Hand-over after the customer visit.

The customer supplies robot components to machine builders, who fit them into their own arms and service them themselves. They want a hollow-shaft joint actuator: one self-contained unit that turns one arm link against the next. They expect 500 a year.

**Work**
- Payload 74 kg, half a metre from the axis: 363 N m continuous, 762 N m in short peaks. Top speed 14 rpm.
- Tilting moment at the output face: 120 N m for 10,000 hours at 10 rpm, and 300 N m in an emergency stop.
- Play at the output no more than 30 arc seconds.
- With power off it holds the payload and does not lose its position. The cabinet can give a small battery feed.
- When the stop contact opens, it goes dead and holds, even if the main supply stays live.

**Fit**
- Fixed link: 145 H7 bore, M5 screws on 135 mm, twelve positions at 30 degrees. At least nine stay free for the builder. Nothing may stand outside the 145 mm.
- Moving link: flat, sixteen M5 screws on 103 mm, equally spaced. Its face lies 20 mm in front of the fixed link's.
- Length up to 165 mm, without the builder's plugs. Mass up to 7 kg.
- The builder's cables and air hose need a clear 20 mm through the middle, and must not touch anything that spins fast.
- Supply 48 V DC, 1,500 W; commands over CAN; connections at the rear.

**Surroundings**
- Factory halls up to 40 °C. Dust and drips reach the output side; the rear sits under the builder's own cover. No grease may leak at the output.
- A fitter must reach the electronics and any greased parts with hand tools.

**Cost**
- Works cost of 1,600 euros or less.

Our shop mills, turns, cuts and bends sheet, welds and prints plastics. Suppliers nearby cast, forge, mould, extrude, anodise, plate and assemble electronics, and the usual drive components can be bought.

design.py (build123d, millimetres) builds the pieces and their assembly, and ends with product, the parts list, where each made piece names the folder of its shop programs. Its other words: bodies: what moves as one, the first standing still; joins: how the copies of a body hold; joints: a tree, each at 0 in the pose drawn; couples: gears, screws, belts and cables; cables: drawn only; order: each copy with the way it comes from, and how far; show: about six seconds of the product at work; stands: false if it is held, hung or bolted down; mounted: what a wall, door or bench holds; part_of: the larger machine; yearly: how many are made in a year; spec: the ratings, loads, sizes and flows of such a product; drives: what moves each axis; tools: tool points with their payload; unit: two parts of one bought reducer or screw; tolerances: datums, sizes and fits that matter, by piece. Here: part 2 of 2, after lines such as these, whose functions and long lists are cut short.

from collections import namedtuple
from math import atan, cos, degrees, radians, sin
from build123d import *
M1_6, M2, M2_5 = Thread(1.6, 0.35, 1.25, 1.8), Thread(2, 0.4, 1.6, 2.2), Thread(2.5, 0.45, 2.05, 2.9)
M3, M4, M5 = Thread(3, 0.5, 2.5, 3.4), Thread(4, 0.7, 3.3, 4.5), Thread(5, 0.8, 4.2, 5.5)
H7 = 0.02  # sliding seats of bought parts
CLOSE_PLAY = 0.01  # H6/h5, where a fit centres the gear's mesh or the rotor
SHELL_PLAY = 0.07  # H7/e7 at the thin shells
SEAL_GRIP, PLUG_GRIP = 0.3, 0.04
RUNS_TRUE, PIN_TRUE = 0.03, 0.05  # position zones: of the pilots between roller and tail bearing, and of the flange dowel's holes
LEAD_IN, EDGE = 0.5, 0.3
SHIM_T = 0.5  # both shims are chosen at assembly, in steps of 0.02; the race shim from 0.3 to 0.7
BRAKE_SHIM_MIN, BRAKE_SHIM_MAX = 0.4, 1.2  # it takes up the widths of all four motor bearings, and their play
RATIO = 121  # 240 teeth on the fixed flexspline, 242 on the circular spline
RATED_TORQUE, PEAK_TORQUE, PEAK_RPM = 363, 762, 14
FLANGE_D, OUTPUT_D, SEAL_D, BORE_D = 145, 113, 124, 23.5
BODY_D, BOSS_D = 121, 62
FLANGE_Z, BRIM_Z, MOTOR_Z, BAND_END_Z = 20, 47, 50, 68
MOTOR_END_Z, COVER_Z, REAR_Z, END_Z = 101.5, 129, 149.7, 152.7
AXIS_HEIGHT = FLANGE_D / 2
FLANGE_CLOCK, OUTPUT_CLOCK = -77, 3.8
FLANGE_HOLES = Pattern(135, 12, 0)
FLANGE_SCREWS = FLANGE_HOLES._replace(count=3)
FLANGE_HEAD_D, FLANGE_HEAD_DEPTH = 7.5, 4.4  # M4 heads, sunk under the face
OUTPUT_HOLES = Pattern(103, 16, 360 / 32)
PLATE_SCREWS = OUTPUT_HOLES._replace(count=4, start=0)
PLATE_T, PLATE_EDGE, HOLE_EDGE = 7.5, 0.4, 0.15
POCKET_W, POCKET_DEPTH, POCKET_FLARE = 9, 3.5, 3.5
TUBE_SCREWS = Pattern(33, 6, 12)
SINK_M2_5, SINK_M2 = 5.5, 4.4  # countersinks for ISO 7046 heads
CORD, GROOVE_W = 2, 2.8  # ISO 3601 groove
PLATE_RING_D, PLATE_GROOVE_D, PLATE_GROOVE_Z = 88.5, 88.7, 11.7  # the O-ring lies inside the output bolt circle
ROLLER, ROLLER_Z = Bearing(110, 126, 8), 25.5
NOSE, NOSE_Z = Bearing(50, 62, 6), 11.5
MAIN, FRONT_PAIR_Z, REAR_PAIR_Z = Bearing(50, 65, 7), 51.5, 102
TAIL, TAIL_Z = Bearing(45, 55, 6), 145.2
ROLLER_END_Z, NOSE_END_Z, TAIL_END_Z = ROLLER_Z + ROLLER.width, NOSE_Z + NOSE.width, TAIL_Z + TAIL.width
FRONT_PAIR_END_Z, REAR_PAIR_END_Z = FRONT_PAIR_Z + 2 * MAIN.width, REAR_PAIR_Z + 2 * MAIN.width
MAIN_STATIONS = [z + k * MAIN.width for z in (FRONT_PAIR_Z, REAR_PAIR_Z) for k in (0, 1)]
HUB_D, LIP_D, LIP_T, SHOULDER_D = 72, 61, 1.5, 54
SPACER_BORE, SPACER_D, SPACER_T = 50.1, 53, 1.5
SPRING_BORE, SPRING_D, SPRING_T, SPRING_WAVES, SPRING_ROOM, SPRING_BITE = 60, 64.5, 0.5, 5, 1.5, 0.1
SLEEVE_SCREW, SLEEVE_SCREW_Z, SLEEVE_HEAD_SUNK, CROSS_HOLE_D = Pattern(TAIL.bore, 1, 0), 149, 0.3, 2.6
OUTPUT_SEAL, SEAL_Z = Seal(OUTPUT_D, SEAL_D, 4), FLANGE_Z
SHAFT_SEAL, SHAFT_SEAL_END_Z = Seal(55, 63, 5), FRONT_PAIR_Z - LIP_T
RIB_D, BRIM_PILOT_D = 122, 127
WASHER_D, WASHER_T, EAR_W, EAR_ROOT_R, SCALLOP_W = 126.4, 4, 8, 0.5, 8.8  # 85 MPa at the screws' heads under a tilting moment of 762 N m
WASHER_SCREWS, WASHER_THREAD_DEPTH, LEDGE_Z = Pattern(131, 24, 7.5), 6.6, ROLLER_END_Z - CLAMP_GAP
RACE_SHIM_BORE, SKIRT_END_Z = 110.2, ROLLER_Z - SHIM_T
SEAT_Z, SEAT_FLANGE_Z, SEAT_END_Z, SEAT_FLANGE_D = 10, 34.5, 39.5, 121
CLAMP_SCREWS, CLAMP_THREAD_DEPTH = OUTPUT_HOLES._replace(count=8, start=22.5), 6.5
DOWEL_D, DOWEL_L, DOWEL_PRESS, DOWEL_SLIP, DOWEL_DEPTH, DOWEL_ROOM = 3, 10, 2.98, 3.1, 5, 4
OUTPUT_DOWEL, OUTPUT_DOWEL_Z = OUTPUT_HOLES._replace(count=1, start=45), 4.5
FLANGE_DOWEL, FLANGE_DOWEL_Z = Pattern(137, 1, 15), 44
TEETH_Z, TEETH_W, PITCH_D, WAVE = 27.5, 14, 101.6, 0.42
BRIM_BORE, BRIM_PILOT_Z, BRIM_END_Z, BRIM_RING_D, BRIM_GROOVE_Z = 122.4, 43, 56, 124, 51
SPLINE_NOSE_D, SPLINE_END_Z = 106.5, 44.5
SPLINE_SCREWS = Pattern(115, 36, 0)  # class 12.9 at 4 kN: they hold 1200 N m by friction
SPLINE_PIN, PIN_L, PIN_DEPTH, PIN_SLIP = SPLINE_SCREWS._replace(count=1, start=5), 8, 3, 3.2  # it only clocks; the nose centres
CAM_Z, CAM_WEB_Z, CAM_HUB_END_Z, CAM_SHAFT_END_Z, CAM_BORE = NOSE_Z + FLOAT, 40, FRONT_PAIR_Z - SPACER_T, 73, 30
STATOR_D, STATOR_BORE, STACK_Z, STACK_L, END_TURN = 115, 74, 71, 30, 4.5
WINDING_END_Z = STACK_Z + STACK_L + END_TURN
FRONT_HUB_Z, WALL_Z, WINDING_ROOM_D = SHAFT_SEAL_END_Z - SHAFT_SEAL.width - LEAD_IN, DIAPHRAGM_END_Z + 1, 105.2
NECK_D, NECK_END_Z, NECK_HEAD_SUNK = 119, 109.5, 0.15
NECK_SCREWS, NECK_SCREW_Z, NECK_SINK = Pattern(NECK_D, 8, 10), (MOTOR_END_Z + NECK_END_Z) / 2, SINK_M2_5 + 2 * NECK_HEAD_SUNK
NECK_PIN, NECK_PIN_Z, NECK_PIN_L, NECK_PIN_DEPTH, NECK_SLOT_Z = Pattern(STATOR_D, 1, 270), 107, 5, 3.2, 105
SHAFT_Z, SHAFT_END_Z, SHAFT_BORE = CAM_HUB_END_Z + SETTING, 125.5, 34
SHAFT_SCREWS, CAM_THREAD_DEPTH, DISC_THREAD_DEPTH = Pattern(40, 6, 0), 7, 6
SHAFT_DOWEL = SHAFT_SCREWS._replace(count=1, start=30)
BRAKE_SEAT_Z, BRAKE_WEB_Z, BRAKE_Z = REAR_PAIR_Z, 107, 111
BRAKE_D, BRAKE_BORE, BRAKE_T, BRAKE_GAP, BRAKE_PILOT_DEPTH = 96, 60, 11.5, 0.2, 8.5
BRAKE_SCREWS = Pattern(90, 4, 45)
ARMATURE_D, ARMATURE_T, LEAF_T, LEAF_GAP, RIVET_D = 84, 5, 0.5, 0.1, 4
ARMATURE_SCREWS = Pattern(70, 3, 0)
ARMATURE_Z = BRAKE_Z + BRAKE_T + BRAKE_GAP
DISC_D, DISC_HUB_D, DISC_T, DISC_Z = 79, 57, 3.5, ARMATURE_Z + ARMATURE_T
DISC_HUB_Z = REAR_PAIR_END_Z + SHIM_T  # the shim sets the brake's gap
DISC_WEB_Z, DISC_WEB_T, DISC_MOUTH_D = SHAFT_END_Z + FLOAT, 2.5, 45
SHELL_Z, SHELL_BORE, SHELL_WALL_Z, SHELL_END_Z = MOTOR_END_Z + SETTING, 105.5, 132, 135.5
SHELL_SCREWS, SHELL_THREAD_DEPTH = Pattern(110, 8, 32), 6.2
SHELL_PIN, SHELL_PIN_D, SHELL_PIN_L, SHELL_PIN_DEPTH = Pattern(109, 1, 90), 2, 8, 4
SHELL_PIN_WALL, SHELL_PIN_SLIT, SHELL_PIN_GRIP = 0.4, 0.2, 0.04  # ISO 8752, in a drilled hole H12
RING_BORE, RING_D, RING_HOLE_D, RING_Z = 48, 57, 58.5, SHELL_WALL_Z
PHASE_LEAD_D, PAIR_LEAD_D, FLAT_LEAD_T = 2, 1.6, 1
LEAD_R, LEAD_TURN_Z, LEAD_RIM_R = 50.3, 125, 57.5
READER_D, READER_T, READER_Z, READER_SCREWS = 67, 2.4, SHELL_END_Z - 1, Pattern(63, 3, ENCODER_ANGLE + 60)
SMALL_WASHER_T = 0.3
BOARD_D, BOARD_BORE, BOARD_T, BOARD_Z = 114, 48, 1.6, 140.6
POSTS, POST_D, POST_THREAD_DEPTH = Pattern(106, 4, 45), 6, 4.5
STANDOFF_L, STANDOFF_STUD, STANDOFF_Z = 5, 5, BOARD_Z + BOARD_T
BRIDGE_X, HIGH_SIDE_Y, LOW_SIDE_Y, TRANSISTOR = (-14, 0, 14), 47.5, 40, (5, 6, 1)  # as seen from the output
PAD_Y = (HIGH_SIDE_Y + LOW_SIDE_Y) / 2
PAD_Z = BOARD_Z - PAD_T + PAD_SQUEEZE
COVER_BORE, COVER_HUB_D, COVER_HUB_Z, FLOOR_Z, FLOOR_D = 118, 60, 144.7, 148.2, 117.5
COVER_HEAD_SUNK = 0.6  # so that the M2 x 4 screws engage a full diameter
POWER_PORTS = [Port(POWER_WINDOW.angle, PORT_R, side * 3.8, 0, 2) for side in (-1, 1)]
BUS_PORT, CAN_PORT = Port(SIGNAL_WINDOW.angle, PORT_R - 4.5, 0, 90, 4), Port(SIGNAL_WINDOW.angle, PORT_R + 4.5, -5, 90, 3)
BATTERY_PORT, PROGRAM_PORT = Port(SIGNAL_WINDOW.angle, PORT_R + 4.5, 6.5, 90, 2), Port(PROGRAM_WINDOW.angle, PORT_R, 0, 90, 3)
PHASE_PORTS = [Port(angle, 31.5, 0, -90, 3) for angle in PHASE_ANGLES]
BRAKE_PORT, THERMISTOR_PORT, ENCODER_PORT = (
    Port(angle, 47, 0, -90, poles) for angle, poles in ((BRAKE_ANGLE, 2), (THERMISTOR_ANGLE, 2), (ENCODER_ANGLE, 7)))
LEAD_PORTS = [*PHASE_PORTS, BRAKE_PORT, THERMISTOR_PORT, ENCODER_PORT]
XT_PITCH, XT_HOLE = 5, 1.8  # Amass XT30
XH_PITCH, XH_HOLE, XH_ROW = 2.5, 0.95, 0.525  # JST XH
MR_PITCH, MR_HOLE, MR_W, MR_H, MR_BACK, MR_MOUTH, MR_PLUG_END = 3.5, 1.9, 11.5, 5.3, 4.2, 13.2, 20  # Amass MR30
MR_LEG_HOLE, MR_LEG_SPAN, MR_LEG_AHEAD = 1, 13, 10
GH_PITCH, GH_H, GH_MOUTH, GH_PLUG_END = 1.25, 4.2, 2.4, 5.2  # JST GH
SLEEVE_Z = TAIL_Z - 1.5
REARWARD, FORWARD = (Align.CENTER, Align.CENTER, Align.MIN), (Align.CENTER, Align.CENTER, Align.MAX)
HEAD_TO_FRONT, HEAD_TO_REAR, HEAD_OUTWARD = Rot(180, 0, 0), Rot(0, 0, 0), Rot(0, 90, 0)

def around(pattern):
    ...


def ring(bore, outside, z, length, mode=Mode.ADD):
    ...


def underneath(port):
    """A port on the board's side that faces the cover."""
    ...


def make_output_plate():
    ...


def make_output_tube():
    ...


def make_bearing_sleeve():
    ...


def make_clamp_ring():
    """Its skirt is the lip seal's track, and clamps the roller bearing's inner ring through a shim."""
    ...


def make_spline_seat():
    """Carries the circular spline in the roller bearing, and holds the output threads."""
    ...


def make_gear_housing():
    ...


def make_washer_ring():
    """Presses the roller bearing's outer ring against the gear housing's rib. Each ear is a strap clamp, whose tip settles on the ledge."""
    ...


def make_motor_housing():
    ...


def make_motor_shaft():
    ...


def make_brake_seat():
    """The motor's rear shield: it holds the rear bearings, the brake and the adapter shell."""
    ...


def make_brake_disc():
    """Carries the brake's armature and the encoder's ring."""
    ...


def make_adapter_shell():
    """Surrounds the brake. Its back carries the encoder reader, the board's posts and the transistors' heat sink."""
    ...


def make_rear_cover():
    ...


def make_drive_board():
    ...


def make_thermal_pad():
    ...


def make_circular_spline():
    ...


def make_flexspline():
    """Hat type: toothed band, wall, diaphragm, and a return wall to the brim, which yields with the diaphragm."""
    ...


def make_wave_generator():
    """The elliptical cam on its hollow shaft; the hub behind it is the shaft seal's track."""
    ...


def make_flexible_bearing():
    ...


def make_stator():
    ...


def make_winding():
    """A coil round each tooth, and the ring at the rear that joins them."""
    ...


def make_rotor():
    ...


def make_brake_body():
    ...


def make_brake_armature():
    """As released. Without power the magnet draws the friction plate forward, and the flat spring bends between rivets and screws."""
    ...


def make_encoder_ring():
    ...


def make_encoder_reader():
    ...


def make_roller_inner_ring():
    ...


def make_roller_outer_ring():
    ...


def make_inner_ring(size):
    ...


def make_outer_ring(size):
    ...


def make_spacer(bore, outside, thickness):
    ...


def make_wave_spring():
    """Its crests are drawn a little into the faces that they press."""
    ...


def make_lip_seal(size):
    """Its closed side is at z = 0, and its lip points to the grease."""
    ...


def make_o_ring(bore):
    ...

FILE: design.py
def make_cap_screw(thread, length, head_d, head_h, key):
    with BuildPart() as screw:
        Cylinder(head_d / 2, head_h, align=REARWARD)
        Cylinder(thread.d / 2, length, align=FORWARD)
        rims = screw.edges().filter_by(GeomType.CIRCLE).sort_by(Axis.Z)
        chamfer([rims[0], rims[-1]], head_h / 10)
        with BuildSketch(Plane.XY.offset(head_h)):
            RegularPolygon(key / 2, 6, major_radius=False)
        extrude(amount=-0.6 * head_h, mode=Mode.SUBTRACT)
    return screw.part


def make_countersunk_screw(thread, length, head_d, sink_d):
    """ISO 7046, cross recessed; the head's top is at z = 0."""
    with BuildPart() as screw:
        Cone(0, sink_d / 2, sink_d / 2, align=FORWARD)
        Cylinder(head_d / 2, length, align=FORWARD, mode=Mode.INTERSECT)
        Cylinder(thread.d / 2, length, align=FORWARD)
        chamfer(screw.edges().filter_by(GeomType.CIRCLE).sort_by(Axis.Z)[0], thread.pitch / 2)
        for plane in (Plane.XZ, Plane.YZ):
            with BuildSketch(plane):
                Trapezoid(0.6 * head_d, 0.3 * head_d, 55, rotation=180, align=(Align.CENTER, Align.MIN))
            extrude(amount=0.07 * head_d, both=True, mode=Mode.SUBTRACT)
    return screw.part


def make_reader_screw():
    """With a captive washer, whose underside is at z = 0."""
    with BuildPart() as screw:
        Cylinder(2, SMALL_WASHER_T, align=REARWARD)
        with Locations((0, 0, SMALL_WASHER_T)):
            add(make_cap_screw(M1_6, 5, 3, 1.6, 1.5))
    return screw.part


def make_standoff():
    with BuildPart() as standoff:
        with BuildSketch():
            RegularPolygon(1.75, 6, major_radius=False)
        extrude(amount=STANDOFF_L)
        Cylinder(M2.d / 2, STANDOFF_STUD, align=FORWARD)
        with Locations((0, 0, STANDOFF_L)):
            Hole(M2.d / 2, STANDOFF_L - 1)
    return standoff.part


def make_dowel(length):
    with BuildPart() as dowel:
        Cylinder(DOWEL_D / 2, length, align=REARWARD)
        chamfer(dowel.edges().filter_by(GeomType.CIRCLE), EDGE)
    return dowel.part


def make_spring_pin():
    """As fitted, and drawn a little into the hole that it presses."""
    outside = SHELL_PIN_D + SHELL_PIN_GRIP
    with BuildPart() as pin:
        ring(outside - 2 * SHELL_PIN_WALL, outside, 0, SHELL_PIN_L)
        chamfer(pin.edges().filter_by(GeomType.CIRCLE).group_by(SortBy.RADIUS)[-1], EDGE)
        Box(outside, SHELL_PIN_SLIT, SHELL_PIN_L, align=(Align.MIN, Align.CENTER, Align.MIN), mode=Mode.SUBTRACT)
    return pin.part


# Bought electric parts

def make_transistor():
    with BuildPart() as transistor:
        Box(*TRANSISTOR, align=REARWARD)
    return transistor.part


def keyed(width, height):
    """A plug's section: two cut corners let it in one way only."""
    with BuildSketch() as shape:
        Rectangle(width, height)
        chamfer(shape.vertices().group_by(Axis.X)[0], height / 4)
    return shape.sketch


def make_power_socket():
    """Amass XT30UPB-F."""
    with BuildPart() as socket:
        extrude(keyed(10.2, 5.2), 4.2)
        extrude(keyed(8.8, 3.8), 10.4)
        with GridLocations(XT_PITCH, 0, 2, 1):
            Cylinder(XT_HOLE / 2 - 0.1, BOARD_T + 0.4, align=FORWARD)
        with Locations((0, 0, 10.4)), GridLocations(XT_PITCH, 0, 2, 1):
            Hole(1, 6)
    return socket.part


def make_port_socket(poles):
    """JST XH, top entry."""
    width = XH_PITCH * poles + 2.4
    with BuildPart() as socket:
        Box(width, 5.75, 7, align=REARWARD)
        with Locations((0, 0, 1.8)):
            Box(width - 1.6, 4.15, 7, align=REARWARD, mode=Mode.SUBTRACT)
        with Locations((0, 2.5, 3)), GridLocations(XH_PITCH * (poles - 1), 0, 2, 1):
            Box(1.2, 1, 7, align=REARWARD, mode=Mode.SUBTRACT)  # the ways of the plug's keys
        with Locations((0, XH_ROW, -BOARD_T - 0.4)), GridLocations(XH_PITCH, 0, poles, 1):
            Box(0.64, 0.64, 8, align=REARWARD)
    return socket.part


def across_plug(distance, height):
    """The plane across a lying plug, so far in front of its socket's origin."""
    return Plane((0, -distance, height / 2), x_dir=(1, 0, 0), z_dir=(0, -1, 0))


def make_motor_socket():
    """Amass MR30PW."""
    with BuildPart() as socket:  # its bent pins and its legs are square bars and posts
        extrude(across_plug(MR_BACK, MR_H) * keyed(MR_W, MR_H), MR_MOUTH - MR_BACK)
        extrude(across_plug(MR_MOUTH, MR_H) * keyed(MR_W - 1.4, MR_H - 1.4), -5, mode=Mode.SUBTRACT)
        with Locations((0, 0, MR_H / 2)), GridLocations(MR_PITCH, 0, 3, 1):
            Cylinder(MR_HOLE / 2 - 0.2, MR_H / 2 + BOARD_T + 0.4, align=FORWARD)
            with Locations((0, -MR_BACK / 2)):
                Box(1.6, MR_BACK + 1.6, 1.6)
        with Locations((0, -MR_LEG_AHEAD, 0)):
            Box(MR_LEG_SPAN + MR_LEG_HOLE, MR_LEG_HOLE, 0.5, align=REARWARD)
            with GridLocations(MR_LEG_SPAN, 0, 2, 1):
                Cylinder(MR_LEG_HOLE / 2 - 0.1, BOARD_T + 0.4, align=FORWARD)
    return socket.part


def make_motor_plug():
    mouth = across_plug(MR_MOUTH, MR_H)
    with BuildPart() as plug:
        extrude(mouth * keyed(MR_W, MR_H - 0.4), MR_PLUG_END - MR_MOUTH)
        extrude(mouth * keyed(MR_W - 1.4 + PLUG_GRIP, MR_H - 1.4), -5)
    return plug.part


def make_lead_socket(poles):
    """JST GH, side entry."""
    width = GH_PITCH * (poles + 1)
    with BuildPart() as socket:
        with BuildSketch(across_plug(GH_MOUTH, GH_H)):
            Rectangle(width + 2, GH_H)
        extrude(amount=-4)
        extrude(across_plug(GH_MOUTH, GH_H) * keyed(width, GH_H - 1.2), -3, mode=Mode.SUBTRACT)
    return socket.part


def make_lead_plug(poles):
    with BuildPart() as plug:
        extrude(across_plug(GH_MOUTH - 3, GH_H) * keyed(GH_PITCH * (poles + 1) + PLUG_GRIP, GH_H - 1.2), GH_PLUG_END - GH_MOUTH + 3)
    return plug.part


# Places: the axis lies along y, with the output face at y = 0

AXIS = Location((0, 0, AXIS_HEIGHT), (-90, 0, 0))


def fixed(station):
    return AXIS * Location((0, 0, station), (0, 0, FLANGE_CLOCK))


def output(station):
    return AXIS * Location((0, 0, station), (0, 0, OUTPUT_CLOCK))


def fast(station):
    return AXIS * Pos(0, 0, station)


def each(place, pattern, head=HEAD_TO_REAR):
    return [place * spot * head for spot in around(pattern).local_locations]


BOARD = fixed(STANDOFF_Z) * Rot(180, 0, 0)
DOWEL_PLACES = [*each(fixed(FLANGE_DOWEL_Z), FLANGE_DOWEL), *each(output(OUTPUT_DOWEL_Z), OUTPUT_DOWEL),
                *each(fast(SHAFT_Z + DOWEL_DEPTH - DOWEL_L), SHAFT_DOWEL), *each(fast(SHAFT_END_Z - DOWEL_DEPTH), SHAFT_DOWEL)]
NECK_SCREW_PLACES = each(fixed(NECK_SCREW_Z), NECK_SCREWS, HEAD_OUTWARD * Pos(0, 0, -NECK_HEAD_SUNK))
NECK_PIN_PLACE, = each(fixed(NECK_PIN_Z), NECK_PIN, HEAD_OUTWARD * Pos(0, 0, -NECK_PIN_DEPTH))
SLEEVE_SCREW_PLACE, = each(output(SLEEVE_SCREW_Z), SLEEVE_SCREW, HEAD_OUTWARD * Pos(0, 0, -SLEEVE_HEAD_SUNK))

if __name__ == "__main__":
    main_inner, main_outer, dowel = make_inner_ring(MAIN), make_outer_ring(MAIN), make_dowel(DOWEL_L)
    flange_screw, plate_screw = make_cap_screw(M4, 35, 7, 4, 3), make_cap_screw(M5, 16, 8.5, 3.5, 3)
    spline_screw, cam_screw = (make_cap_screw(M3, length, 5.5, 3, 2.5) for length in (10, 16))
    armature_screw, disc_screw, washer_screw, brake_screw, shell_screw = (make_cap_screw(M2_5, length, 4.5, 2.5, 2) for length in (4, 8, 10, 16, 30))
    clamp_screw, reader_screw = make_cap_screw(M3, 8, 4.5, 3, 2), make_reader_screw()
    neck_screw, tube_screw, sleeve_screw = (make_countersunk_screw(M2_5, length, 4.7, SINK_M2_5) for length in (6, 7, 10))
    cover_screw, standoff = make_countersunk_screw(M2, 4, 3.8, SINK_M2), make_standoff()
    transistor, power_socket, motor_socket, motor_plug = make_transistor(), make_power_socket(), make_motor_socket(), make_motor_plug()
    assembly = Compound(children=[
        fixed(FLANGE_Z) * make_gear_housing(),  # Gear housing-1
        fixed(FRONT_HUB_Z) * make_motor_housing(),  # Motor housing-1
        fixed(BRAKE_SEAT_Z) * make_brake_seat(),  # Brake seat-1
        fixed(SHELL_Z) * make_adapter_shell(),  # Adapter shell-1
        fixed(COVER_Z) * make_rear_cover(),  # Rear cover-1
        fixed(ROLLER_END_Z) * make_washer_ring(),  # Washer ring-1
        fixed(ROLLER_Z) * make_roller_outer_ring(),  # Roller bearing outer ring-1
        fixed(SEAL_Z) * make_lip_seal(OUTPUT_SEAL),  # Lip seal-1
        fixed(SHAFT_SEAL_END_Z) * HEAD_TO_FRONT * make_lip_seal(SHAFT_SEAL),  # Shaft seal-1
        fixed(TEETH_Z) * make_flexspline(),  # Flexspline-1
        fixed(BRIM_GROOVE_Z + GROOVE_W / 2) * make_o_ring(BRIM_RING_D),  # Brim O-ring-1
        fixed(STACK_Z) * make_stator(),  # Stator-1
        fixed(STACK_Z - END_TURN) * make_winding(),  # Stator winding-1
        *[fixed(z) * main_outer for z in MAIN_STATIONS],  # Motor bearing outer ring
        fixed(REAR_PAIR_END_Z - SPRING_BITE) * make_wave_spring(),  # Wave spring-1
        fixed(BRAKE_Z) * make_brake_body(),  # Brake body-1
        fixed(READER_Z) * make_encoder_reader(),  # Encoder reader-1
        fixed(TAIL_Z) * make_outer_ring(TAIL),  # Tail bearing outer ring-1
        output(0) * make_output_plate(),  # Output plate-1
        output(0) * make_output_tube(),  # Output tube-1
        output(PLATE_T) * make_clamp_ring(),  # Clamp ring-1
        output(SKIRT_END_Z) * make_spacer(RACE_SHIM_BORE, OUTPUT_D, SHIM_T),  # Race shim-1
        output(SEAT_Z) * make_spline_seat(),  # Spline seat-1
        output(SLEEVE_Z) * make_bearing_sleeve(),  # Bearing sleeve-1
        output(TEETH_Z) * make_circular_spline(),  # Circular spline-1
        output(ROLLER_Z) * make_roller_inner_ring(),  # Roller bearing inner ring-1
        output(NOSE_Z) * make_outer_ring(NOSE),  # Nose bearing outer ring-1
        output(TAIL_Z) * make_inner_ring(TAIL),  # Tail bearing inner ring-1
        output(PLATE_GROOVE_Z + GROOVE_W / 2) * make_o_ring(PLATE_RING_D),  # Plate O-ring-1
        fast(SHAFT_Z) * make_motor_shaft(),  # Motor shaft-1
        fast(DISC_HUB_Z) * make_brake_disc(),  # Brake disc-1
        fast(CAM_Z) * make_wave_generator(),  # Wave generator-1
        fast(TEETH_Z) * make_flexible_bearing(),  # Wave bearing-1
        fast(NOSE_Z) * make_inner_ring(NOSE),  # Nose bearing inner ring-1
        fast(CAM_HUB_END_Z) * make_spacer(SPACER_BORE, SPACER_D, SPACER_T),  # Spacer-1
        fast(REAR_PAIR_END_Z) * make_spacer(SPACER_BORE, SHOULDER_D, SHIM_T),  # Brake shim-1
        *[fast(z) * main_inner for z in MAIN_STATIONS],  # Motor bearing inner ring
        fast(STACK_Z) * make_rotor(),  # Rotor-1
        fast(ARMATURE_Z) * make_brake_armature(),  # Brake armature-1
        fast(RING_Z) * make_encoder_ring(),  # Encoder ring-1
        BOARD * make_drive_board(),  # Drive board-1
        fixed(PAD_Z) * Pos(0, -PAD_Y) * make_thermal_pad(),  # Thermal pad-1
        *[BOARD * Pos(x, y, BOARD_T) * transistor for x in BRIDGE_X for y in (HIGH_SIDE_Y, LOW_SIDE_Y)],  # Power transistor
        *[BOARD * underneath(port) * power_socket for port in POWER_PORTS],  # Power socket
        BOARD * underneath(BUS_PORT) * make_port_socket(BUS_PORT.poles),  # Bus socket-1
        BOARD * underneath(CAN_PORT) * make_port_socket(CAN_PORT.poles),  # CAN socket-1
        BOARD * underneath(BATTERY_PORT) * make_port_socket(BATTERY_PORT.poles),  # Backup socket-1
        BOARD * underneath(PROGRAM_PORT) * make_port_socket(PROGRAM_PORT.poles),  # Program socket-1
        *[BOARD * underneath(port) * motor_socket for port in PHASE_PORTS],  # Phase socket
        *[BOARD * underneath(port) * motor_plug for port in PHASE_PORTS],  # Phase plug
        *[BOARD * underneath(port) * make_lead_socket(port.poles) for port in (BRAKE_PORT, THERMISTOR_PORT)],  # Lead socket
        *[BOARD * underneath(port) * make_lead_plug(port.poles) for port in (BRAKE_PORT, THERMISTOR_PORT)],  # Lead plug
        BOARD * underneath(ENCODER_PORT) * make_lead_socket(ENCODER_PORT.poles),  # Feedback socket-1
        BOARD * underneath(ENCODER_PORT) * make_lead_plug(ENCODER_PORT.poles),  # Feedback plug-1
        *[place * dowel for place in DOWEL_PLACES],  # Dowel
        *[place * make_dowel(PIN_L) for place in each(output(SEAT_END_Z - PIN_DEPTH), SPLINE_PIN)],  # Spline pin
        *[place * make_spring_pin() for place in each(fixed(BRAKE_Z - SHELL_PIN_DEPTH), SHELL_PIN)],  # Shell pin
        NECK_PIN_PLACE * make_dowel(NECK_PIN_L),  # Neck pin-1
        SLEEVE_SCREW_PLACE * sleeve_screw,  # Sleeve screw-1
        *[place * flange_screw for place in each(fixed(FLANGE_Z + FLANGE_HEAD_DEPTH), FLANGE_SCREWS, HEAD_TO_FRONT)],  # Flange screw
        *[place * washer_screw for place in each(fixed(ROLLER_END_Z + WASHER_T), WASHER_SCREWS)],  # Race screw
        *[place * neck_screw for place in NECK_SCREW_PLACES],  # Neck screw
        *[place * brake_screw for place in each(fixed(BRAKE_Z + BRAKE_T), BRAKE_SCREWS)],  # Brake screw
        *[place * shell_screw for place in each(fixed(SHELL_END_Z), SHELL_SCREWS)],  # Shell screw
        *[place * reader_screw for place in each(fixed(READER_Z + READER_T), READER_SCREWS)],  # Reader screw
        *[place * standoff for place in each(fixed(STANDOFF_Z), POSTS)],  # Standoff
        *[place * cover_screw for place in each(fixed(REAR_Z - COVER_HEAD_SUNK), POSTS)],  # Cover screw
        *[place * plate_screw for place in each(output(POCKET_DEPTH), PLATE_SCREWS, HEAD_TO_FRONT)],  # Plate screw
        *[place * tube_screw for place in each(output(0), TUBE_SCREWS, HEAD_TO_FRONT)],  # Tube screw
        *[place * clamp_screw for place in each(output(PLATE_T), CLAMP_SCREWS, HEAD_TO_FRONT)],  # Clamp screw
        *[place * spline_screw for place in each(output(SPLINE_END_Z), SPLINE_SCREWS)],  # Spline screw
        *[place * cam_screw for place in each(fast(CAM_WEB_Z), SHAFT_SCREWS, HEAD_TO_FRONT)],  # Cam screw
        *[place * disc_screw for place in each(fast(DISC_WEB_Z + DISC_WEB_T), SHAFT_SCREWS)],  # Disc screw
        *[place * armature_screw for place in each(fast(DISC_Z - LEAF_T), ARMATURE_SCREWS, HEAD_TO_FRONT)],  # Armature screw
    ])


# The product

def copies(name, count):
    return [f"{name}-{k + 1}" for k in range(count)]


def rings(bearing, number=1):
    return [f"{bearing} bearing {side} ring-{number}" for side in ("outer", "inner")]


def heading(place, way):
    return list((place * Pos(*way)).position - place.position)


def via(port, radius, station, lean=0, across=0):
    """A point of a lead on its way to a port; it heads rearward, leaning so many degrees outward."""
    place = fixed(station) * Rot(0, 0, port.angle) * Pos(radius, across) * Rot(0, lean, 0)
    return ["housing", list(place.position), heading(place, (0, 0, 1))]


def round_the_edge(port, bend, station, leans, across=0):
    """The bend in the board's bay, which reaches furthest out at that station."""
    return [via(port, LEAD_RIM_R - bend * (1 - cos(radians(lean))), station - bend * sin(radians(lean)), lean, across) for lean in leans]


def lead(port, d, plug_end, plug_h, start=(LEAD_R, LEAD_TURN_Z), across=0):
    """From beside the brake, in an S through the shell's notch, and round the board's edge into its plug."""
    (radius, station), plug_z = start, STANDOFF_Z + plug_h / 2
    edge_z = plug_z - 3 * d
    lean = 2 * degrees(atan((LEAD_RIM_R - radius) / (edge_z - station)))
    return [via(port, radius, station, 0, across), via(port, (radius + LEAD_RIM_R) / 2, (station + edge_z) / 2, lean, across),
            *round_the_edge(port, 3 * d, edge_z, (0, -45), across), via(port, port.radius + plug_end, plug_z, -90, across)]


def motor_lead(port, d, plug_end, plug_h, across=0):
    return [via(port, LEAD_R, WINDING_END_Z + 0.3, 0, across), *lead(port, d, plug_end, plug_h, across=across)]


def encoder_lead():
    """Out along the shell's back, and in a half turn into its plug."""
    reader_z, plug_z = READER_Z + READER_T + FLAT_LEAD_T / 2, STANDOFF_Z + GH_H / 2
    return [via(ENCODER_PORT, READER_D / 2 - 0.5, reader_z, 90),
            *round_the_edge(ENCODER_PORT, (plug_z - reader_z) / 2, (plug_z + reader_z) / 2, (90, 45, 0, -45, -90)),
            via(ENCODER_PORT, ENCODER_PORT.radius + GH_PLUG_END, plug_z, -90)]


def threaded(thread, start, end, male=True, at=(0, 0)):
    return {"male": male, "d": thread.d, "pitch": thread.pitch, "from": [*at, start], "to": [*at, end]}


def from_front(names, travel=60):
    return {"put": names, "from": [0, -1, 0], "travel": travel}


def from_rear(names, travel=60):
    return {"put": names, "from": [0, 1, 0], "travel": travel}


def from_side(name, place):
    return {"put": [name], "from": heading(place, (0, 0, 1)), "travel": 15}


def plug_in(name, port):
    """A plug goes in from the board's edge, on its open rear side."""
    return {"put": [name], "from": heading(BOARD * underneath(port), (0, -1, 0)), "travel": 15}


def point(d, z, angle=FLANGE_DOWEL.start / 2):
    """A point of a piece on that diameter; unless the angle is given, it lies between the holes."""
    return [d / 2 * cos(radians(angle)), d / 2 * sin(radians(angle)), z]


def dowel_hole(z):
    return {"at": point(FLANGE_DOWEL.circle, z, FLANGE_DOWEL.start), "position": PIN_TRUE}


def made(folder, material, finish):
    return {"folder": folder, "material": material, "finish": finish}


def bought(name, material, finish, grams, **more):
    return {"bought": name, "material": material, "finish": finish, "grams": grams, **more}


AL_7075, AL_6061, STAINLESS, SILVER = "aluminium 7075-T6", "aluminium 6061-T6", "stainless steel 304", "anodised aluminium"
GEAR_SET = "strain wave reducer set, size 40 hat type with reduced outside diameter, 240/242 teeth"
MOTOR = "frameless motor 115 x 30, wound to order, 48 V 1500 W, 0.293 N m/A, 36.2 A, with thermistor"
BRAKE = "permanent-magnet brake 6 N m, 48 V 12 W, holds without power"
ENCODER = "magnetic ring encoder 48 x 67, 17 bit multi-turn, 3.3 V"
ROLLER_BEARING = "crossed roller bearing RA11008, 110 x 126 x 8"
MOTOR_BEARING, NOSE_BEARING = "ball bearing 6810-ZZ C3, 50 x 65 x 7", "ball bearing 6710-2RS, 50 x 62 x 6"
TAIL_BEARING = "ball bearing 6709-ZZ, 45 x 55 x 6"
ON_AXIS = {"type": "hinge", "on": "housing", "axis": [0, 1, 0]}
TRANSISTORS = copies("Power transistor", 6)
SOCKETS = [*copies("Power socket", 2), "Bus socket-1", "CAN socket-1", "Backup socket-1", "Program socket-1",
           *copies("Phase socket", 2), *copies("Lead socket", 2), "Feedback socket-1"]

product = {
    "name": "Hollow-shaft robot joint actuator, 145 mm",
    "yearly": 500,
    "part_of": "robot arm",
    "stands": False,
    "mounted": ["Gear housing-1"],  # the user's nine M5 screws pass it and the brim, and bite in the motor housing
    "pieces": {
        "Gear housing": made("gear_housing", AL_7075, "#17181b black anodised"),
        "Motor housing": made("motor_housing", AL_7075, SILVER),
        "Brake seat": made("brake_seat", AL_6061, "aluminium"),
        "Adapter shell": made("adapter_shell", AL_6061, SILVER),
        "Rear cover": made("rear_cover", AL_6061, SILVER),
        "Washer ring": made("washer_ring", STAINLESS, "stainless steel"),
        "Output plate": made("output_plate", AL_6061, SILVER),
        "Output tube": made("output_tube", AL_6061, SILVER),
        "Clamp ring": made("clamp_ring", AL_7075, "#17181b black hard anodised"),
        "Spline seat": made("spline_seat", STAINLESS, "blackened steel"),
        "Bearing sleeve": made("bearing_sleeve", STAINLESS, "stainless steel"),
        "Motor shaft": made("motor_shaft", AL_7075, "aluminium"),
        "Brake disc": made("brake_disc", "cold-heading steel C10C", "zinc steel"),
        "Drive board": made("drive_board", "FR4", "#14508c plastic"),
        "Thermal pad": made("thermal_pad", "silicone", "#8fa6c0 rubber"),  # an ultra-soft ceramic-filled gap filler, 6 W/m K, 40 kPa
        "Flexspline": bought(GEAR_SET, "steel", "steel", 240),
        "Circular spline": bought(GEAR_SET, "steel", "steel", 190),
        "Wave generator": bought(GEAR_SET, "steel", "steel", 470),
        "Wave bearing": bought(GEAR_SET, "steel", "steel", 220),
        "Stator": bought(MOTOR, "steel", "steel", 882),
        "Stator winding": bought(MOTOR, "copper", "copper", 415),
        "Rotor": bought(MOTOR, "steel", "nickel", 288),
        "Brake body": bought(BRAKE, "steel", "zinc steel", 300),
        "Brake armature": bought(BRAKE, "steel", "blackened steel", 100),
        "Encoder ring": bought(ENCODER, "steel", "blackened steel", 12),
        "Encoder reader": bought(ENCODER, "FR4", "#1d5c3a plastic", 7),
        "Roller bearing outer ring": bought(ROLLER_BEARING, "steel", "steel", 100),
        "Roller bearing inner ring": bought(ROLLER_BEARING, "steel", "steel", 58),
        "Motor bearing outer ring": bought(MOTOR_BEARING, "steel", "steel", 35),
        "Motor bearing inner ring": bought(MOTOR_BEARING, "steel", "steel", 17),
        "Nose bearing outer ring": bought(NOSE_BEARING, "steel", "steel", 23),
        "Nose bearing inner ring": bought(NOSE_BEARING, "steel", "steel", 12),
        "Tail bearing outer ring": bought(TAIL_BEARING, "steel", "steel", 16),
        "Tail bearing inner ring": bought(TAIL_BEARING, "steel", "steel", 9),
        "Spacer": bought("spacer ring 50.1 x 53 x 1.5", STAINLESS, "stainless steel", 2.8),
        "Brake shim": bought(f"precision shim ring 50.1 x 54 x 0.5, from a set of {BRAKE_SHIM_MIN} to {BRAKE_SHIM_MAX}", "steel", "steel", 1.2),
        "Race shim": bought("precision shim ring 110.2 x 113 x 0.5", "steel", "steel", 1.9),
        "Wave spring": bought("bearing wave spring 60 x 64.5 x 0.5, free height 3, 100 N at 1.5", "spring steel", "steel", 1.7, flexible=True),
        "Shaft seal": bought("rotary lip seal 55 x 63 x 5, FKM", "rubber FKM", "#3c2622 rubber", 6),
        "Lip seal": bought("rotary lip seal 113 x 124 x 4, FKM", "rubber FKM", "#3c2622 rubber", 12),  # a seal maker's size to order
        "Brim O-ring": {"bought": f"ORING {BRIM_RING_D}x{CORD}", "material": "rubber NBR"},
        "Plate O-ring": {"bought": f"ORING {PLATE_RING_D}x{CORD}", "material": "rubber NBR"},
        "Dowel": {"bought": f"ISO2338 {DOWEL_D}x{DOWEL_L}"},
        "Shell pin": bought(f"slotted spring pin ISO 8752 {SHELL_PIN_D} x {SHELL_PIN_L}", "spring steel", "steel", 0.12),
        "Neck pin": {"bought": f"ISO2338 {DOWEL_D}x{NECK_PIN_L}"},
        "Spline pin": bought(f"hardened dowel pin ISO 8734 {DOWEL_D} m6 x {PIN_L}", "steel", "steel", 0.44),
        "Power transistor": bought("MOSFET BSC035N10NS5, 100 V 3.5 milliohm", "plastic", "black plastic", 0.1),
        "Power socket": bought("socket Amass XT30UPB-F, 20 A", "PA6", "#e0b020 plastic", 1),
        "Bus socket": bought("socket JST B4B-XH-A", "PA6", "white plastic", 0.5),
        "CAN socket": bought("socket JST B3B-XH-A", "PA6", "white plastic", 0.4),
        "Backup socket": bought("socket JST B2B-XH-A", "PA6", "white plastic", 0.3),
        "Program socket": bought("socket JST B3B-XH-A-R, red", "PA6", "red plastic", 0.4),
        "Phase socket": bought("socket Amass MR30PW-M, 3 poles, 15 A, 30 A peak", "PA6", "#e0b020 plastic", 2),
        "Phase plug": bought("plug Amass MR30-FB, 3 poles, 15 A, 30 A peak", "PA6", "#e0b020 plastic", 1.5),
        "Lead socket": bought("socket JST SM02B-GHS-TB", "PA6", "white plastic", 0.1),
        "Lead plug": bought("plug JST GHR-02V-S", "PA6", "white plastic", 0.1),
        "Feedback socket": bought("socket JST SM07B-GHS-TB", "PA6", "white plastic", 0.3),
        "Feedback plug": bought("plug JST GHR-07V-S", "PA6", "white plastic", 0.2),
        "Flange screw": {"bought": "ISO4762 M4x35", "finish": "blackened steel"},
        "Race screw": {"bought": "ISO4762 M2.5x10", "finish": "blackened steel"},
        "Brake screw": {"bought": "ISO4762 M2.5x16"},
        "Shell screw": {"bought": "ISO4762 M2.5x30"},
        "Disc screw": {"bought": "ISO4762 M2.5x8"},
        "Armature screw": {"bought": "ISO4762 M2.5x4"},
        "Spline screw": {"bought": "ISO4762 M3x10", "finish": "blackened steel"},
        "Cam screw": {"bought": "ISO4762 M3x16", "finish": "blackened steel"},
        "Plate screw": bought("low-head socket screw M5x16, head 8.5 x 3.5", STAINLESS, "stainless steel", 3.8, threads=[threaded(M5, 0, -16)]),
        "Clamp screw": bought("small-head socket screw M3x8, 12.9, head 4.5 x 3", "steel", "blackened steel", 0.7, threads=[threaded(M3, 0, -8)]),
        "Tube screw": bought("countersunk cross screw ISO 7046 M2.5x7", "steel", "#7d7e80 steel", 0.3, threads=[threaded(M2_5, -1.5, -7)]),
        "Neck screw": bought("countersunk cross screw ISO 7046 M2.5x6", "steel", "steel", 0.3, threads=[threaded(M2_5, -1.5, -6)]),
        "Sleeve screw": bought("countersunk cross screw ISO 7046 M2.5x10", "steel", "steel", 0.4, threads=[threaded(M2_5, -1.5, -10)]),
        "Cover screw": bought("countersunk cross screw ISO 7046 M2x4", "steel", "steel", 0.1, threads=[threaded(M2, -1.2, -4)]),
        "Reader screw": bought("socket screw M1.6x5 with captive washer", STAINLESS, "stainless steel", 0.15, threads=[
            threaded(M1_6, 0, SMALL_WASHER_T - 5)]),
        "Standoff": bought(f"hex standoff M2 x {STANDOFF_L} + {STANDOFF_STUD}", "brass C360", "brass", 0.4, threads=[
            threaded(M2, 0, -STANDOFF_STUD), threaded(M2, STANDOFF_L, 1, False)]),
    },

    # The pilots that keep the tail bearing in line with the roller bearing, the dowel that must not push them aside,
    # and the gear housing's fit in the link's bore
    "tolerances": {
        "Gear housing": {
            "general": "ISO 2768-mK", "datums": [point(FLANGE_D - 2, BRIM_Z - FLANGE_Z), point(ROLLER.outside + CLOSE_PLAY, ROLLER_Z + 1 - FLANGE_Z)],
            "features": [dowel_hole(BRIM_Z - 1 - FLANGE_Z), {"at": point(FLANGE_D, 10), "size": "h7"}]},
        "Motor housing": {
            "general": "ISO 2768-mK", "datums": [point(FLANGE_D - 2, MOTOR_Z - FRONT_HUB_Z), point(BRIM_PILOT_D, MOTOR_Z + 1 - FRONT_HUB_Z)],
            "features": [dowel_hole(MOTOR_Z + 1 - FRONT_HUB_Z),
                         {"at": point(NECK_D - SHELL_PLAY, MOTOR_END_Z + 1 - FRONT_HUB_Z), "size": "h7", "position": RUNS_TRUE}]},
        "Adapter shell": {
            "general": "ISO 2768-mK", "datums": [point(SHELL_SCREWS.circle, BRAKE_Z - SHELL_Z), point(NECK_D, 1)],
            "features": [{"at": point(NECK_D, 1), "size": "H7"},
                         {"at": point(COVER_BORE - SHELL_PLAY, COVER_Z + 1 - SHELL_Z, POSTS.start), "size": "h7", "position": RUNS_TRUE}]},
        "Rear cover": {
            "general": "ISO 2768-mK", "datums": [point(COVER_BORE, 1), point((COVER_BORE + BODY_D) / 2, 0)],
            "features": [{"at": point(COVER_BORE, 1), "size": "H7"},
                         {"at": point(TAIL.outside + H7, TAIL_Z + 1 - COVER_Z), "size": "H7", "position": RUNS_TRUE}]},
    },
    "bodies": {
        "housing": ["Gear housing-1"],
        "output": ["Output plate-1", "Output tube-1", "Clamp ring-1", "Spline seat-1", "Bearing sleeve-1", "Circular spline-1",
                   "Roller bearing inner ring-1", "Race shim-1", "Nose bearing outer ring-1", "Tail bearing inner ring-1", "Plate O-ring-1",
                   "Dowel-2", "Spline pin-1", "Sleeve screw-1", *copies("Plate screw", PLATE_SCREWS.count), *copies("Tube screw", TUBE_SCREWS.count),
                   *copies("Clamp screw", CLAMP_SCREWS.count), *copies("Spline screw", SPLINE_SCREWS.count)],
        # Only the wave bearing's inner race turns with the cam; its outer race stays with the flexspline
        "rotor": ["Motor shaft-1", "Brake disc-1", "Wave generator-1", "Wave bearing-1", "Nose bearing inner ring-1", "Spacer-1", "Brake shim-1",
                  *copies("Motor bearing inner ring", 4), "Rotor-1", "Dowel-3", "Dowel-4", "Brake armature-1", "Encoder ring-1",
                  *copies("Cam screw", SHAFT_SCREWS.count), *copies("Disc screw", SHAFT_SCREWS.count),
                  *copies("Armature screw", ARMATURE_SCREWS.count)],
    },
    "joins": [
        ["Stator-1", "Motor housing-1", "glue"],
        ["Rotor-1", "Motor shaft-1", "glue"],
        ["Encoder ring-1", "Brake disc-1", "glue"],  # against its shoulder, which gives the sensor its gap
        ["Thermal pad-1", "Adapter shell-1", "glue"],  # it sticks by its own tacky face, and the board squeezes it
        ["Lip seal-1", "Gear housing-1", "press"],
        ["Shaft seal-1", "Motor housing-1", "press"],
        ["Dowel-1", "Motor housing-1", "press"],
        *[[name, "Spline seat-1", "press"] for name in ("Dowel-2", "Spline pin-1", "Roller bearing inner ring-1")],
        *[[name, "Motor shaft-1", "press"] for name in ("Dowel-3", "Dowel-4")],
        *[[name, "Brake seat-1", "press"] for name in ("Shell pin-1", "Neck pin-1")],
        *[[f"Motor bearing outer ring-{k}", "Motor housing-1", "glue"] for k in (1, 2)],
        # The inner rings of these two slide. The cover comes off with its bearing; so does the plate, once sleeve and tube are out.
        ["Nose bearing outer ring-1", "Output plate-1", "glue"],
        ["Tail bearing outer ring-1", "Rear cover-1", "glue"],
        *[[name, "Drive board-1", "solder"] for name in TRANSISTORS + SOCKETS],
        *[[f"Phase plug-{k}", f"Phase socket-{k}", "press"] for k in (1, 2)],  # their sprung contacts hold them, and a hand pulls them
        # These three latch, and a fingernail frees them
        ["Lead plug-1", "Lead socket-1", "press"],
        ["Lead plug-2", "Lead socket-2", "press"],
        ["Feedback plug-1", "Feedback socket-1", "press"],
    ],
    "joints": [
        {"name": "output", "moves": "output", "at": [0, ROLLER_Z + ROLLER.width / 2, AXIS_HEIGHT], **ON_AXIS},
        {"name": "rotor", "moves": "rotor", "at": [0, STACK_Z + STACK_L / 2, AXIS_HEIGHT], **ON_AXIS},
    ],
    # The wave bearing drives the circular spline through the fixed flexspline's teeth
    "couples": [{"follows": "rotor", "drive": "output", "ratio": RATIO, "between": ["Wave bearing-1", "Circular spline-1"], "unit": True}],
    # 14.2 A and 29.9 A give 4.2 and 8.7 N m; times 121, at 72% efficiency, these are the rated and the peak torque.
    "drives": [{"joint": "output", "by": ["Stator-1", "Rotor-1"], "rated": RATED_TORQUE, "peak": PEAK_TORQUE, "speed": PEAK_RPM * 6, "brake": True}],
    "tools": [{"on": "Output plate-1", "at": [500, 0, AXIS_HEIGHT], "payload_kg": 74}],
    # Rails   48 V link, 31 A: from the host, through the two XT30 sockets J1 and J2 in parallel (20 A each), to the bridge.
    #             The host feeds both by leads of one length, so that each takes 15.6 A at 1500 W.
    #             Each has a shunt, and the controller slows the joint before one passes 20 A.
    #         48 V stop feed, 0.3 A: from the host through its stop button's closed contact, to pin 1 of the bus socket J3.
    #         12 V, 1 A: U5 (LM5164), from the stop feed alone, for the gate drivers of bridge and brake.
    #         3.3 V, 1 A: U6 (LM5164), from link or stop feed through diodes, for controller, CAN and encoder.
    #         3.6 V, 46 uA: the host's encoder battery at J5.
    # Motor       bridge Q1 to Q6 at 40 kHz, drivers U2 to U4, sockets J7 and J11 in parallel (15 A each, 30 A peak), six 16 AWG PTFE leads.
    # Brake       0.25 A from the stop feed alone, switch Q7 with driver U11, socket J8, two-core lead.
    #             Comparator U12 blocks U11 while the link is below 36 V, so that the brake closes when only the link fails.
    # Thermistor  controller's input PA3, socket J9, two-core lead.
    # Encoder     controller's SPI, socket J10, seven-core flat lead.
    # Stop        the button opens the stop feed: the brake closes and the bridge loses its gate supply, whatever link and controller do.
    #             The controller reads the feed at PA5, and waits for a new command. The link stays on the host's regeneration clamp.
    #             The host also has the fuse, the precharge, a bulk capacitor at the XT30 plugs, and the CAN termination.
    "cables": [
        *[{"d": PHASE_LEAD_D, "finish": f"{colour} plastic", "through": motor_lead(port, PHASE_LEAD_D, MR_PLUG_END, MR_H, pole * MR_PITCH)}
          for port in PHASE_PORTS for pole, colour in zip((-1, 0, 1), ("red", "yellow", "black"))],
        {"d": PAIR_LEAD_D, "finish": "white plastic", "through": motor_lead(THERMISTOR_PORT, PAIR_LEAD_D, GH_PLUG_END, GH_H)},
        {"d": PAIR_LEAD_D, "finish": "blue plastic",
         "through": lead(BRAKE_PORT, PAIR_LEAD_D, GH_PLUG_END, GH_H, start=(BRAKE_D / 2 - 1.5, BRAKE_Z + BRAKE_T))},
        {"d": FLAT_LEAD_T, "finish": "grey plastic", "through": encoder_lead()},
    ],
    # Screws get medium threadlocker. Grease, and the sealant on the brim's front face, in the clamp ring's skirt
    # and under the tube's flange, are no pieces
    "order": [
        {"put": ["Motor housing-1"]},
        from_rear(["Stator-1", "Stator winding-1"]),
        from_rear(rings("Motor", 1)),
        from_rear(rings("Motor", 2)),
        {"group": "shaft", "steps": [
            {"put": ["Motor shaft-1"]}, from_front(["Dowel-3"], 15), from_rear(["Dowel-4"], 15), from_rear(["Rotor-1"]),
            from_rear(rings("Motor", 3)), from_rear(rings("Motor", 4))]},
        from_rear(["@shaft"], 70),
        from_rear(["Wave spring-1"]),
        {"group": "shield", "steps": [{"put": ["Brake seat-1"]}, from_side("Neck pin-1", NECK_PIN_PLACE), from_rear(["Shell pin-1"], 15)]},
        from_rear(["@shield"]),  # the leads go through its slots, and later through the shell's notches
        *map(from_side, copies("Neck screw", NECK_SCREWS.count), NECK_SCREW_PLACES),
        from_front(["Spacer-1"]),
        from_front(["Shaft seal-1"]),
        from_front(["Dowel-1"]),
        {"group": "hat", "steps": [{"put": ["Flexspline-1"]}, from_rear(["Brim O-ring-1"], 15)]},
        from_front(["@hat"]),
        from_front(["Wave generator-1", "Wave bearing-1"], 70),  # into the hat's open, toothed end
        from_front(copies("Cam screw", SHAFT_SCREWS.count)),
        {"group": "seat", "steps": [{"put": ["Spline seat-1"]}, from_front(["Dowel-2"], 15), from_rear(["Spline pin-1"], 15)]},
        {"group": "gear", "steps": [
            {"put": ["Gear housing-1"]},
            from_rear(rings("Roller")),
            from_rear(["Washer ring-1"]),
            from_rear(copies("Race screw", WASHER_SCREWS.count)),  # class 12.9, crosswise to 0.9 N m
            from_rear(["@seat"]),
            from_front(["Race shim-1"]),  # 0.02 to 0.04 thicker than the gap that is measured between skirt and inner ring
            from_front(["Clamp ring-1"]),
            from_front(copies("Clamp screw", CLAMP_SCREWS.count)),
            from_front(["Lip seal-1"]),
            from_rear(["Circular spline-1"]),
            from_rear(copies("Spline screw", SPLINE_SCREWS.count))]},
        # The motor turns slowly while the teeth enter and the screws are tightened, so that the mesh centres itself in the front pilot's play.
        # An even motor current over one turn shows that both lobes mesh alike.
        from_front(["@gear"]),
        from_front(copies("Flange screw", FLANGE_SCREWS.count)),
        from_rear(["Brake body-1"]),
        from_rear(copies("Brake screw", BRAKE_SCREWS.count)),
        from_rear(["Brake shim-1"]),  # chosen for a gap of 0.2, and changed as the brake wears
        {"group": "disc", "steps": [
            {"put": ["Brake disc-1"]}, from_front(["Brake armature-1"], 25), from_front(copies("Armature screw", ARMATURE_SCREWS.count), 20),
            from_rear(["Encoder ring-1"], 15)]},
        from_rear(["@disc"]),
        from_rear(copies("Disc screw", SHAFT_SCREWS.count)),
        {"group": "plate", "steps": [{"put": ["Output plate-1"]}, from_rear(rings("Nose"), 15), from_rear(["Plate O-ring-1"], 15)]},
        from_front(["@plate"]),
        from_front(copies("Plate screw", PLATE_SCREWS.count)),
        from_front(["Output tube-1"], 160),
        from_front(copies("Tube screw", TUBE_SCREWS.count)),
        from_rear(["Adapter shell-1"]),
        from_rear(copies("Shell screw", SHELL_SCREWS.count)),
        from_rear(["Encoder reader-1"]),
        from_rear(copies("Reader screw", READER_SCREWS.count)),
        from_rear(["Bearing sleeve-1"]),
        from_side("Sleeve screw-1", SLEEVE_SCREW_PLACE),
        from_rear(["Thermal pad-1"]),
        {"group": "drive", "steps": [{"put": ["Drive board-1"]}, from_front(TRANSISTORS, 20), from_rear(SOCKETS, 20)]},
        from_rear(["@drive"]),
        from_rear(copies("Standoff", POSTS.count)),
        *map(plug_in, [*copies("Phase plug", 2), *copies("Lead plug", 2), "Feedback plug-1"], LEAD_PORTS),
        {"group": "cover", "steps": [{"put": ["Rear cover-1"]}, from_front(rings("Tail"), 30)]},
        from_rear(["@cover"]),
        from_rear(copies("Cover screw", POSTS.count)),
    ],
    "show": [{"move": {"output": 90}, "seconds": 1.7}, {"move": {"output": 180}, "seconds": 1.7}, {"move": {"output": 0}, "seconds": 3.4}],
    "spec": {
        "size": [FLANGE_D, END_Z, FLANGE_D],
        "grams": 5900,
        "volts": 48,
        "watts": 1500,
        "mates": [["Gear housing-1", f"PCD {FLANGE_HOLES.circle}"], ["Output plate-1", f"PCD {OUTPUT_HOLES.circle}"]],
        "loads": [{"joint": "output", "newton_metres": PEAK_TORQUE}],
    },
}
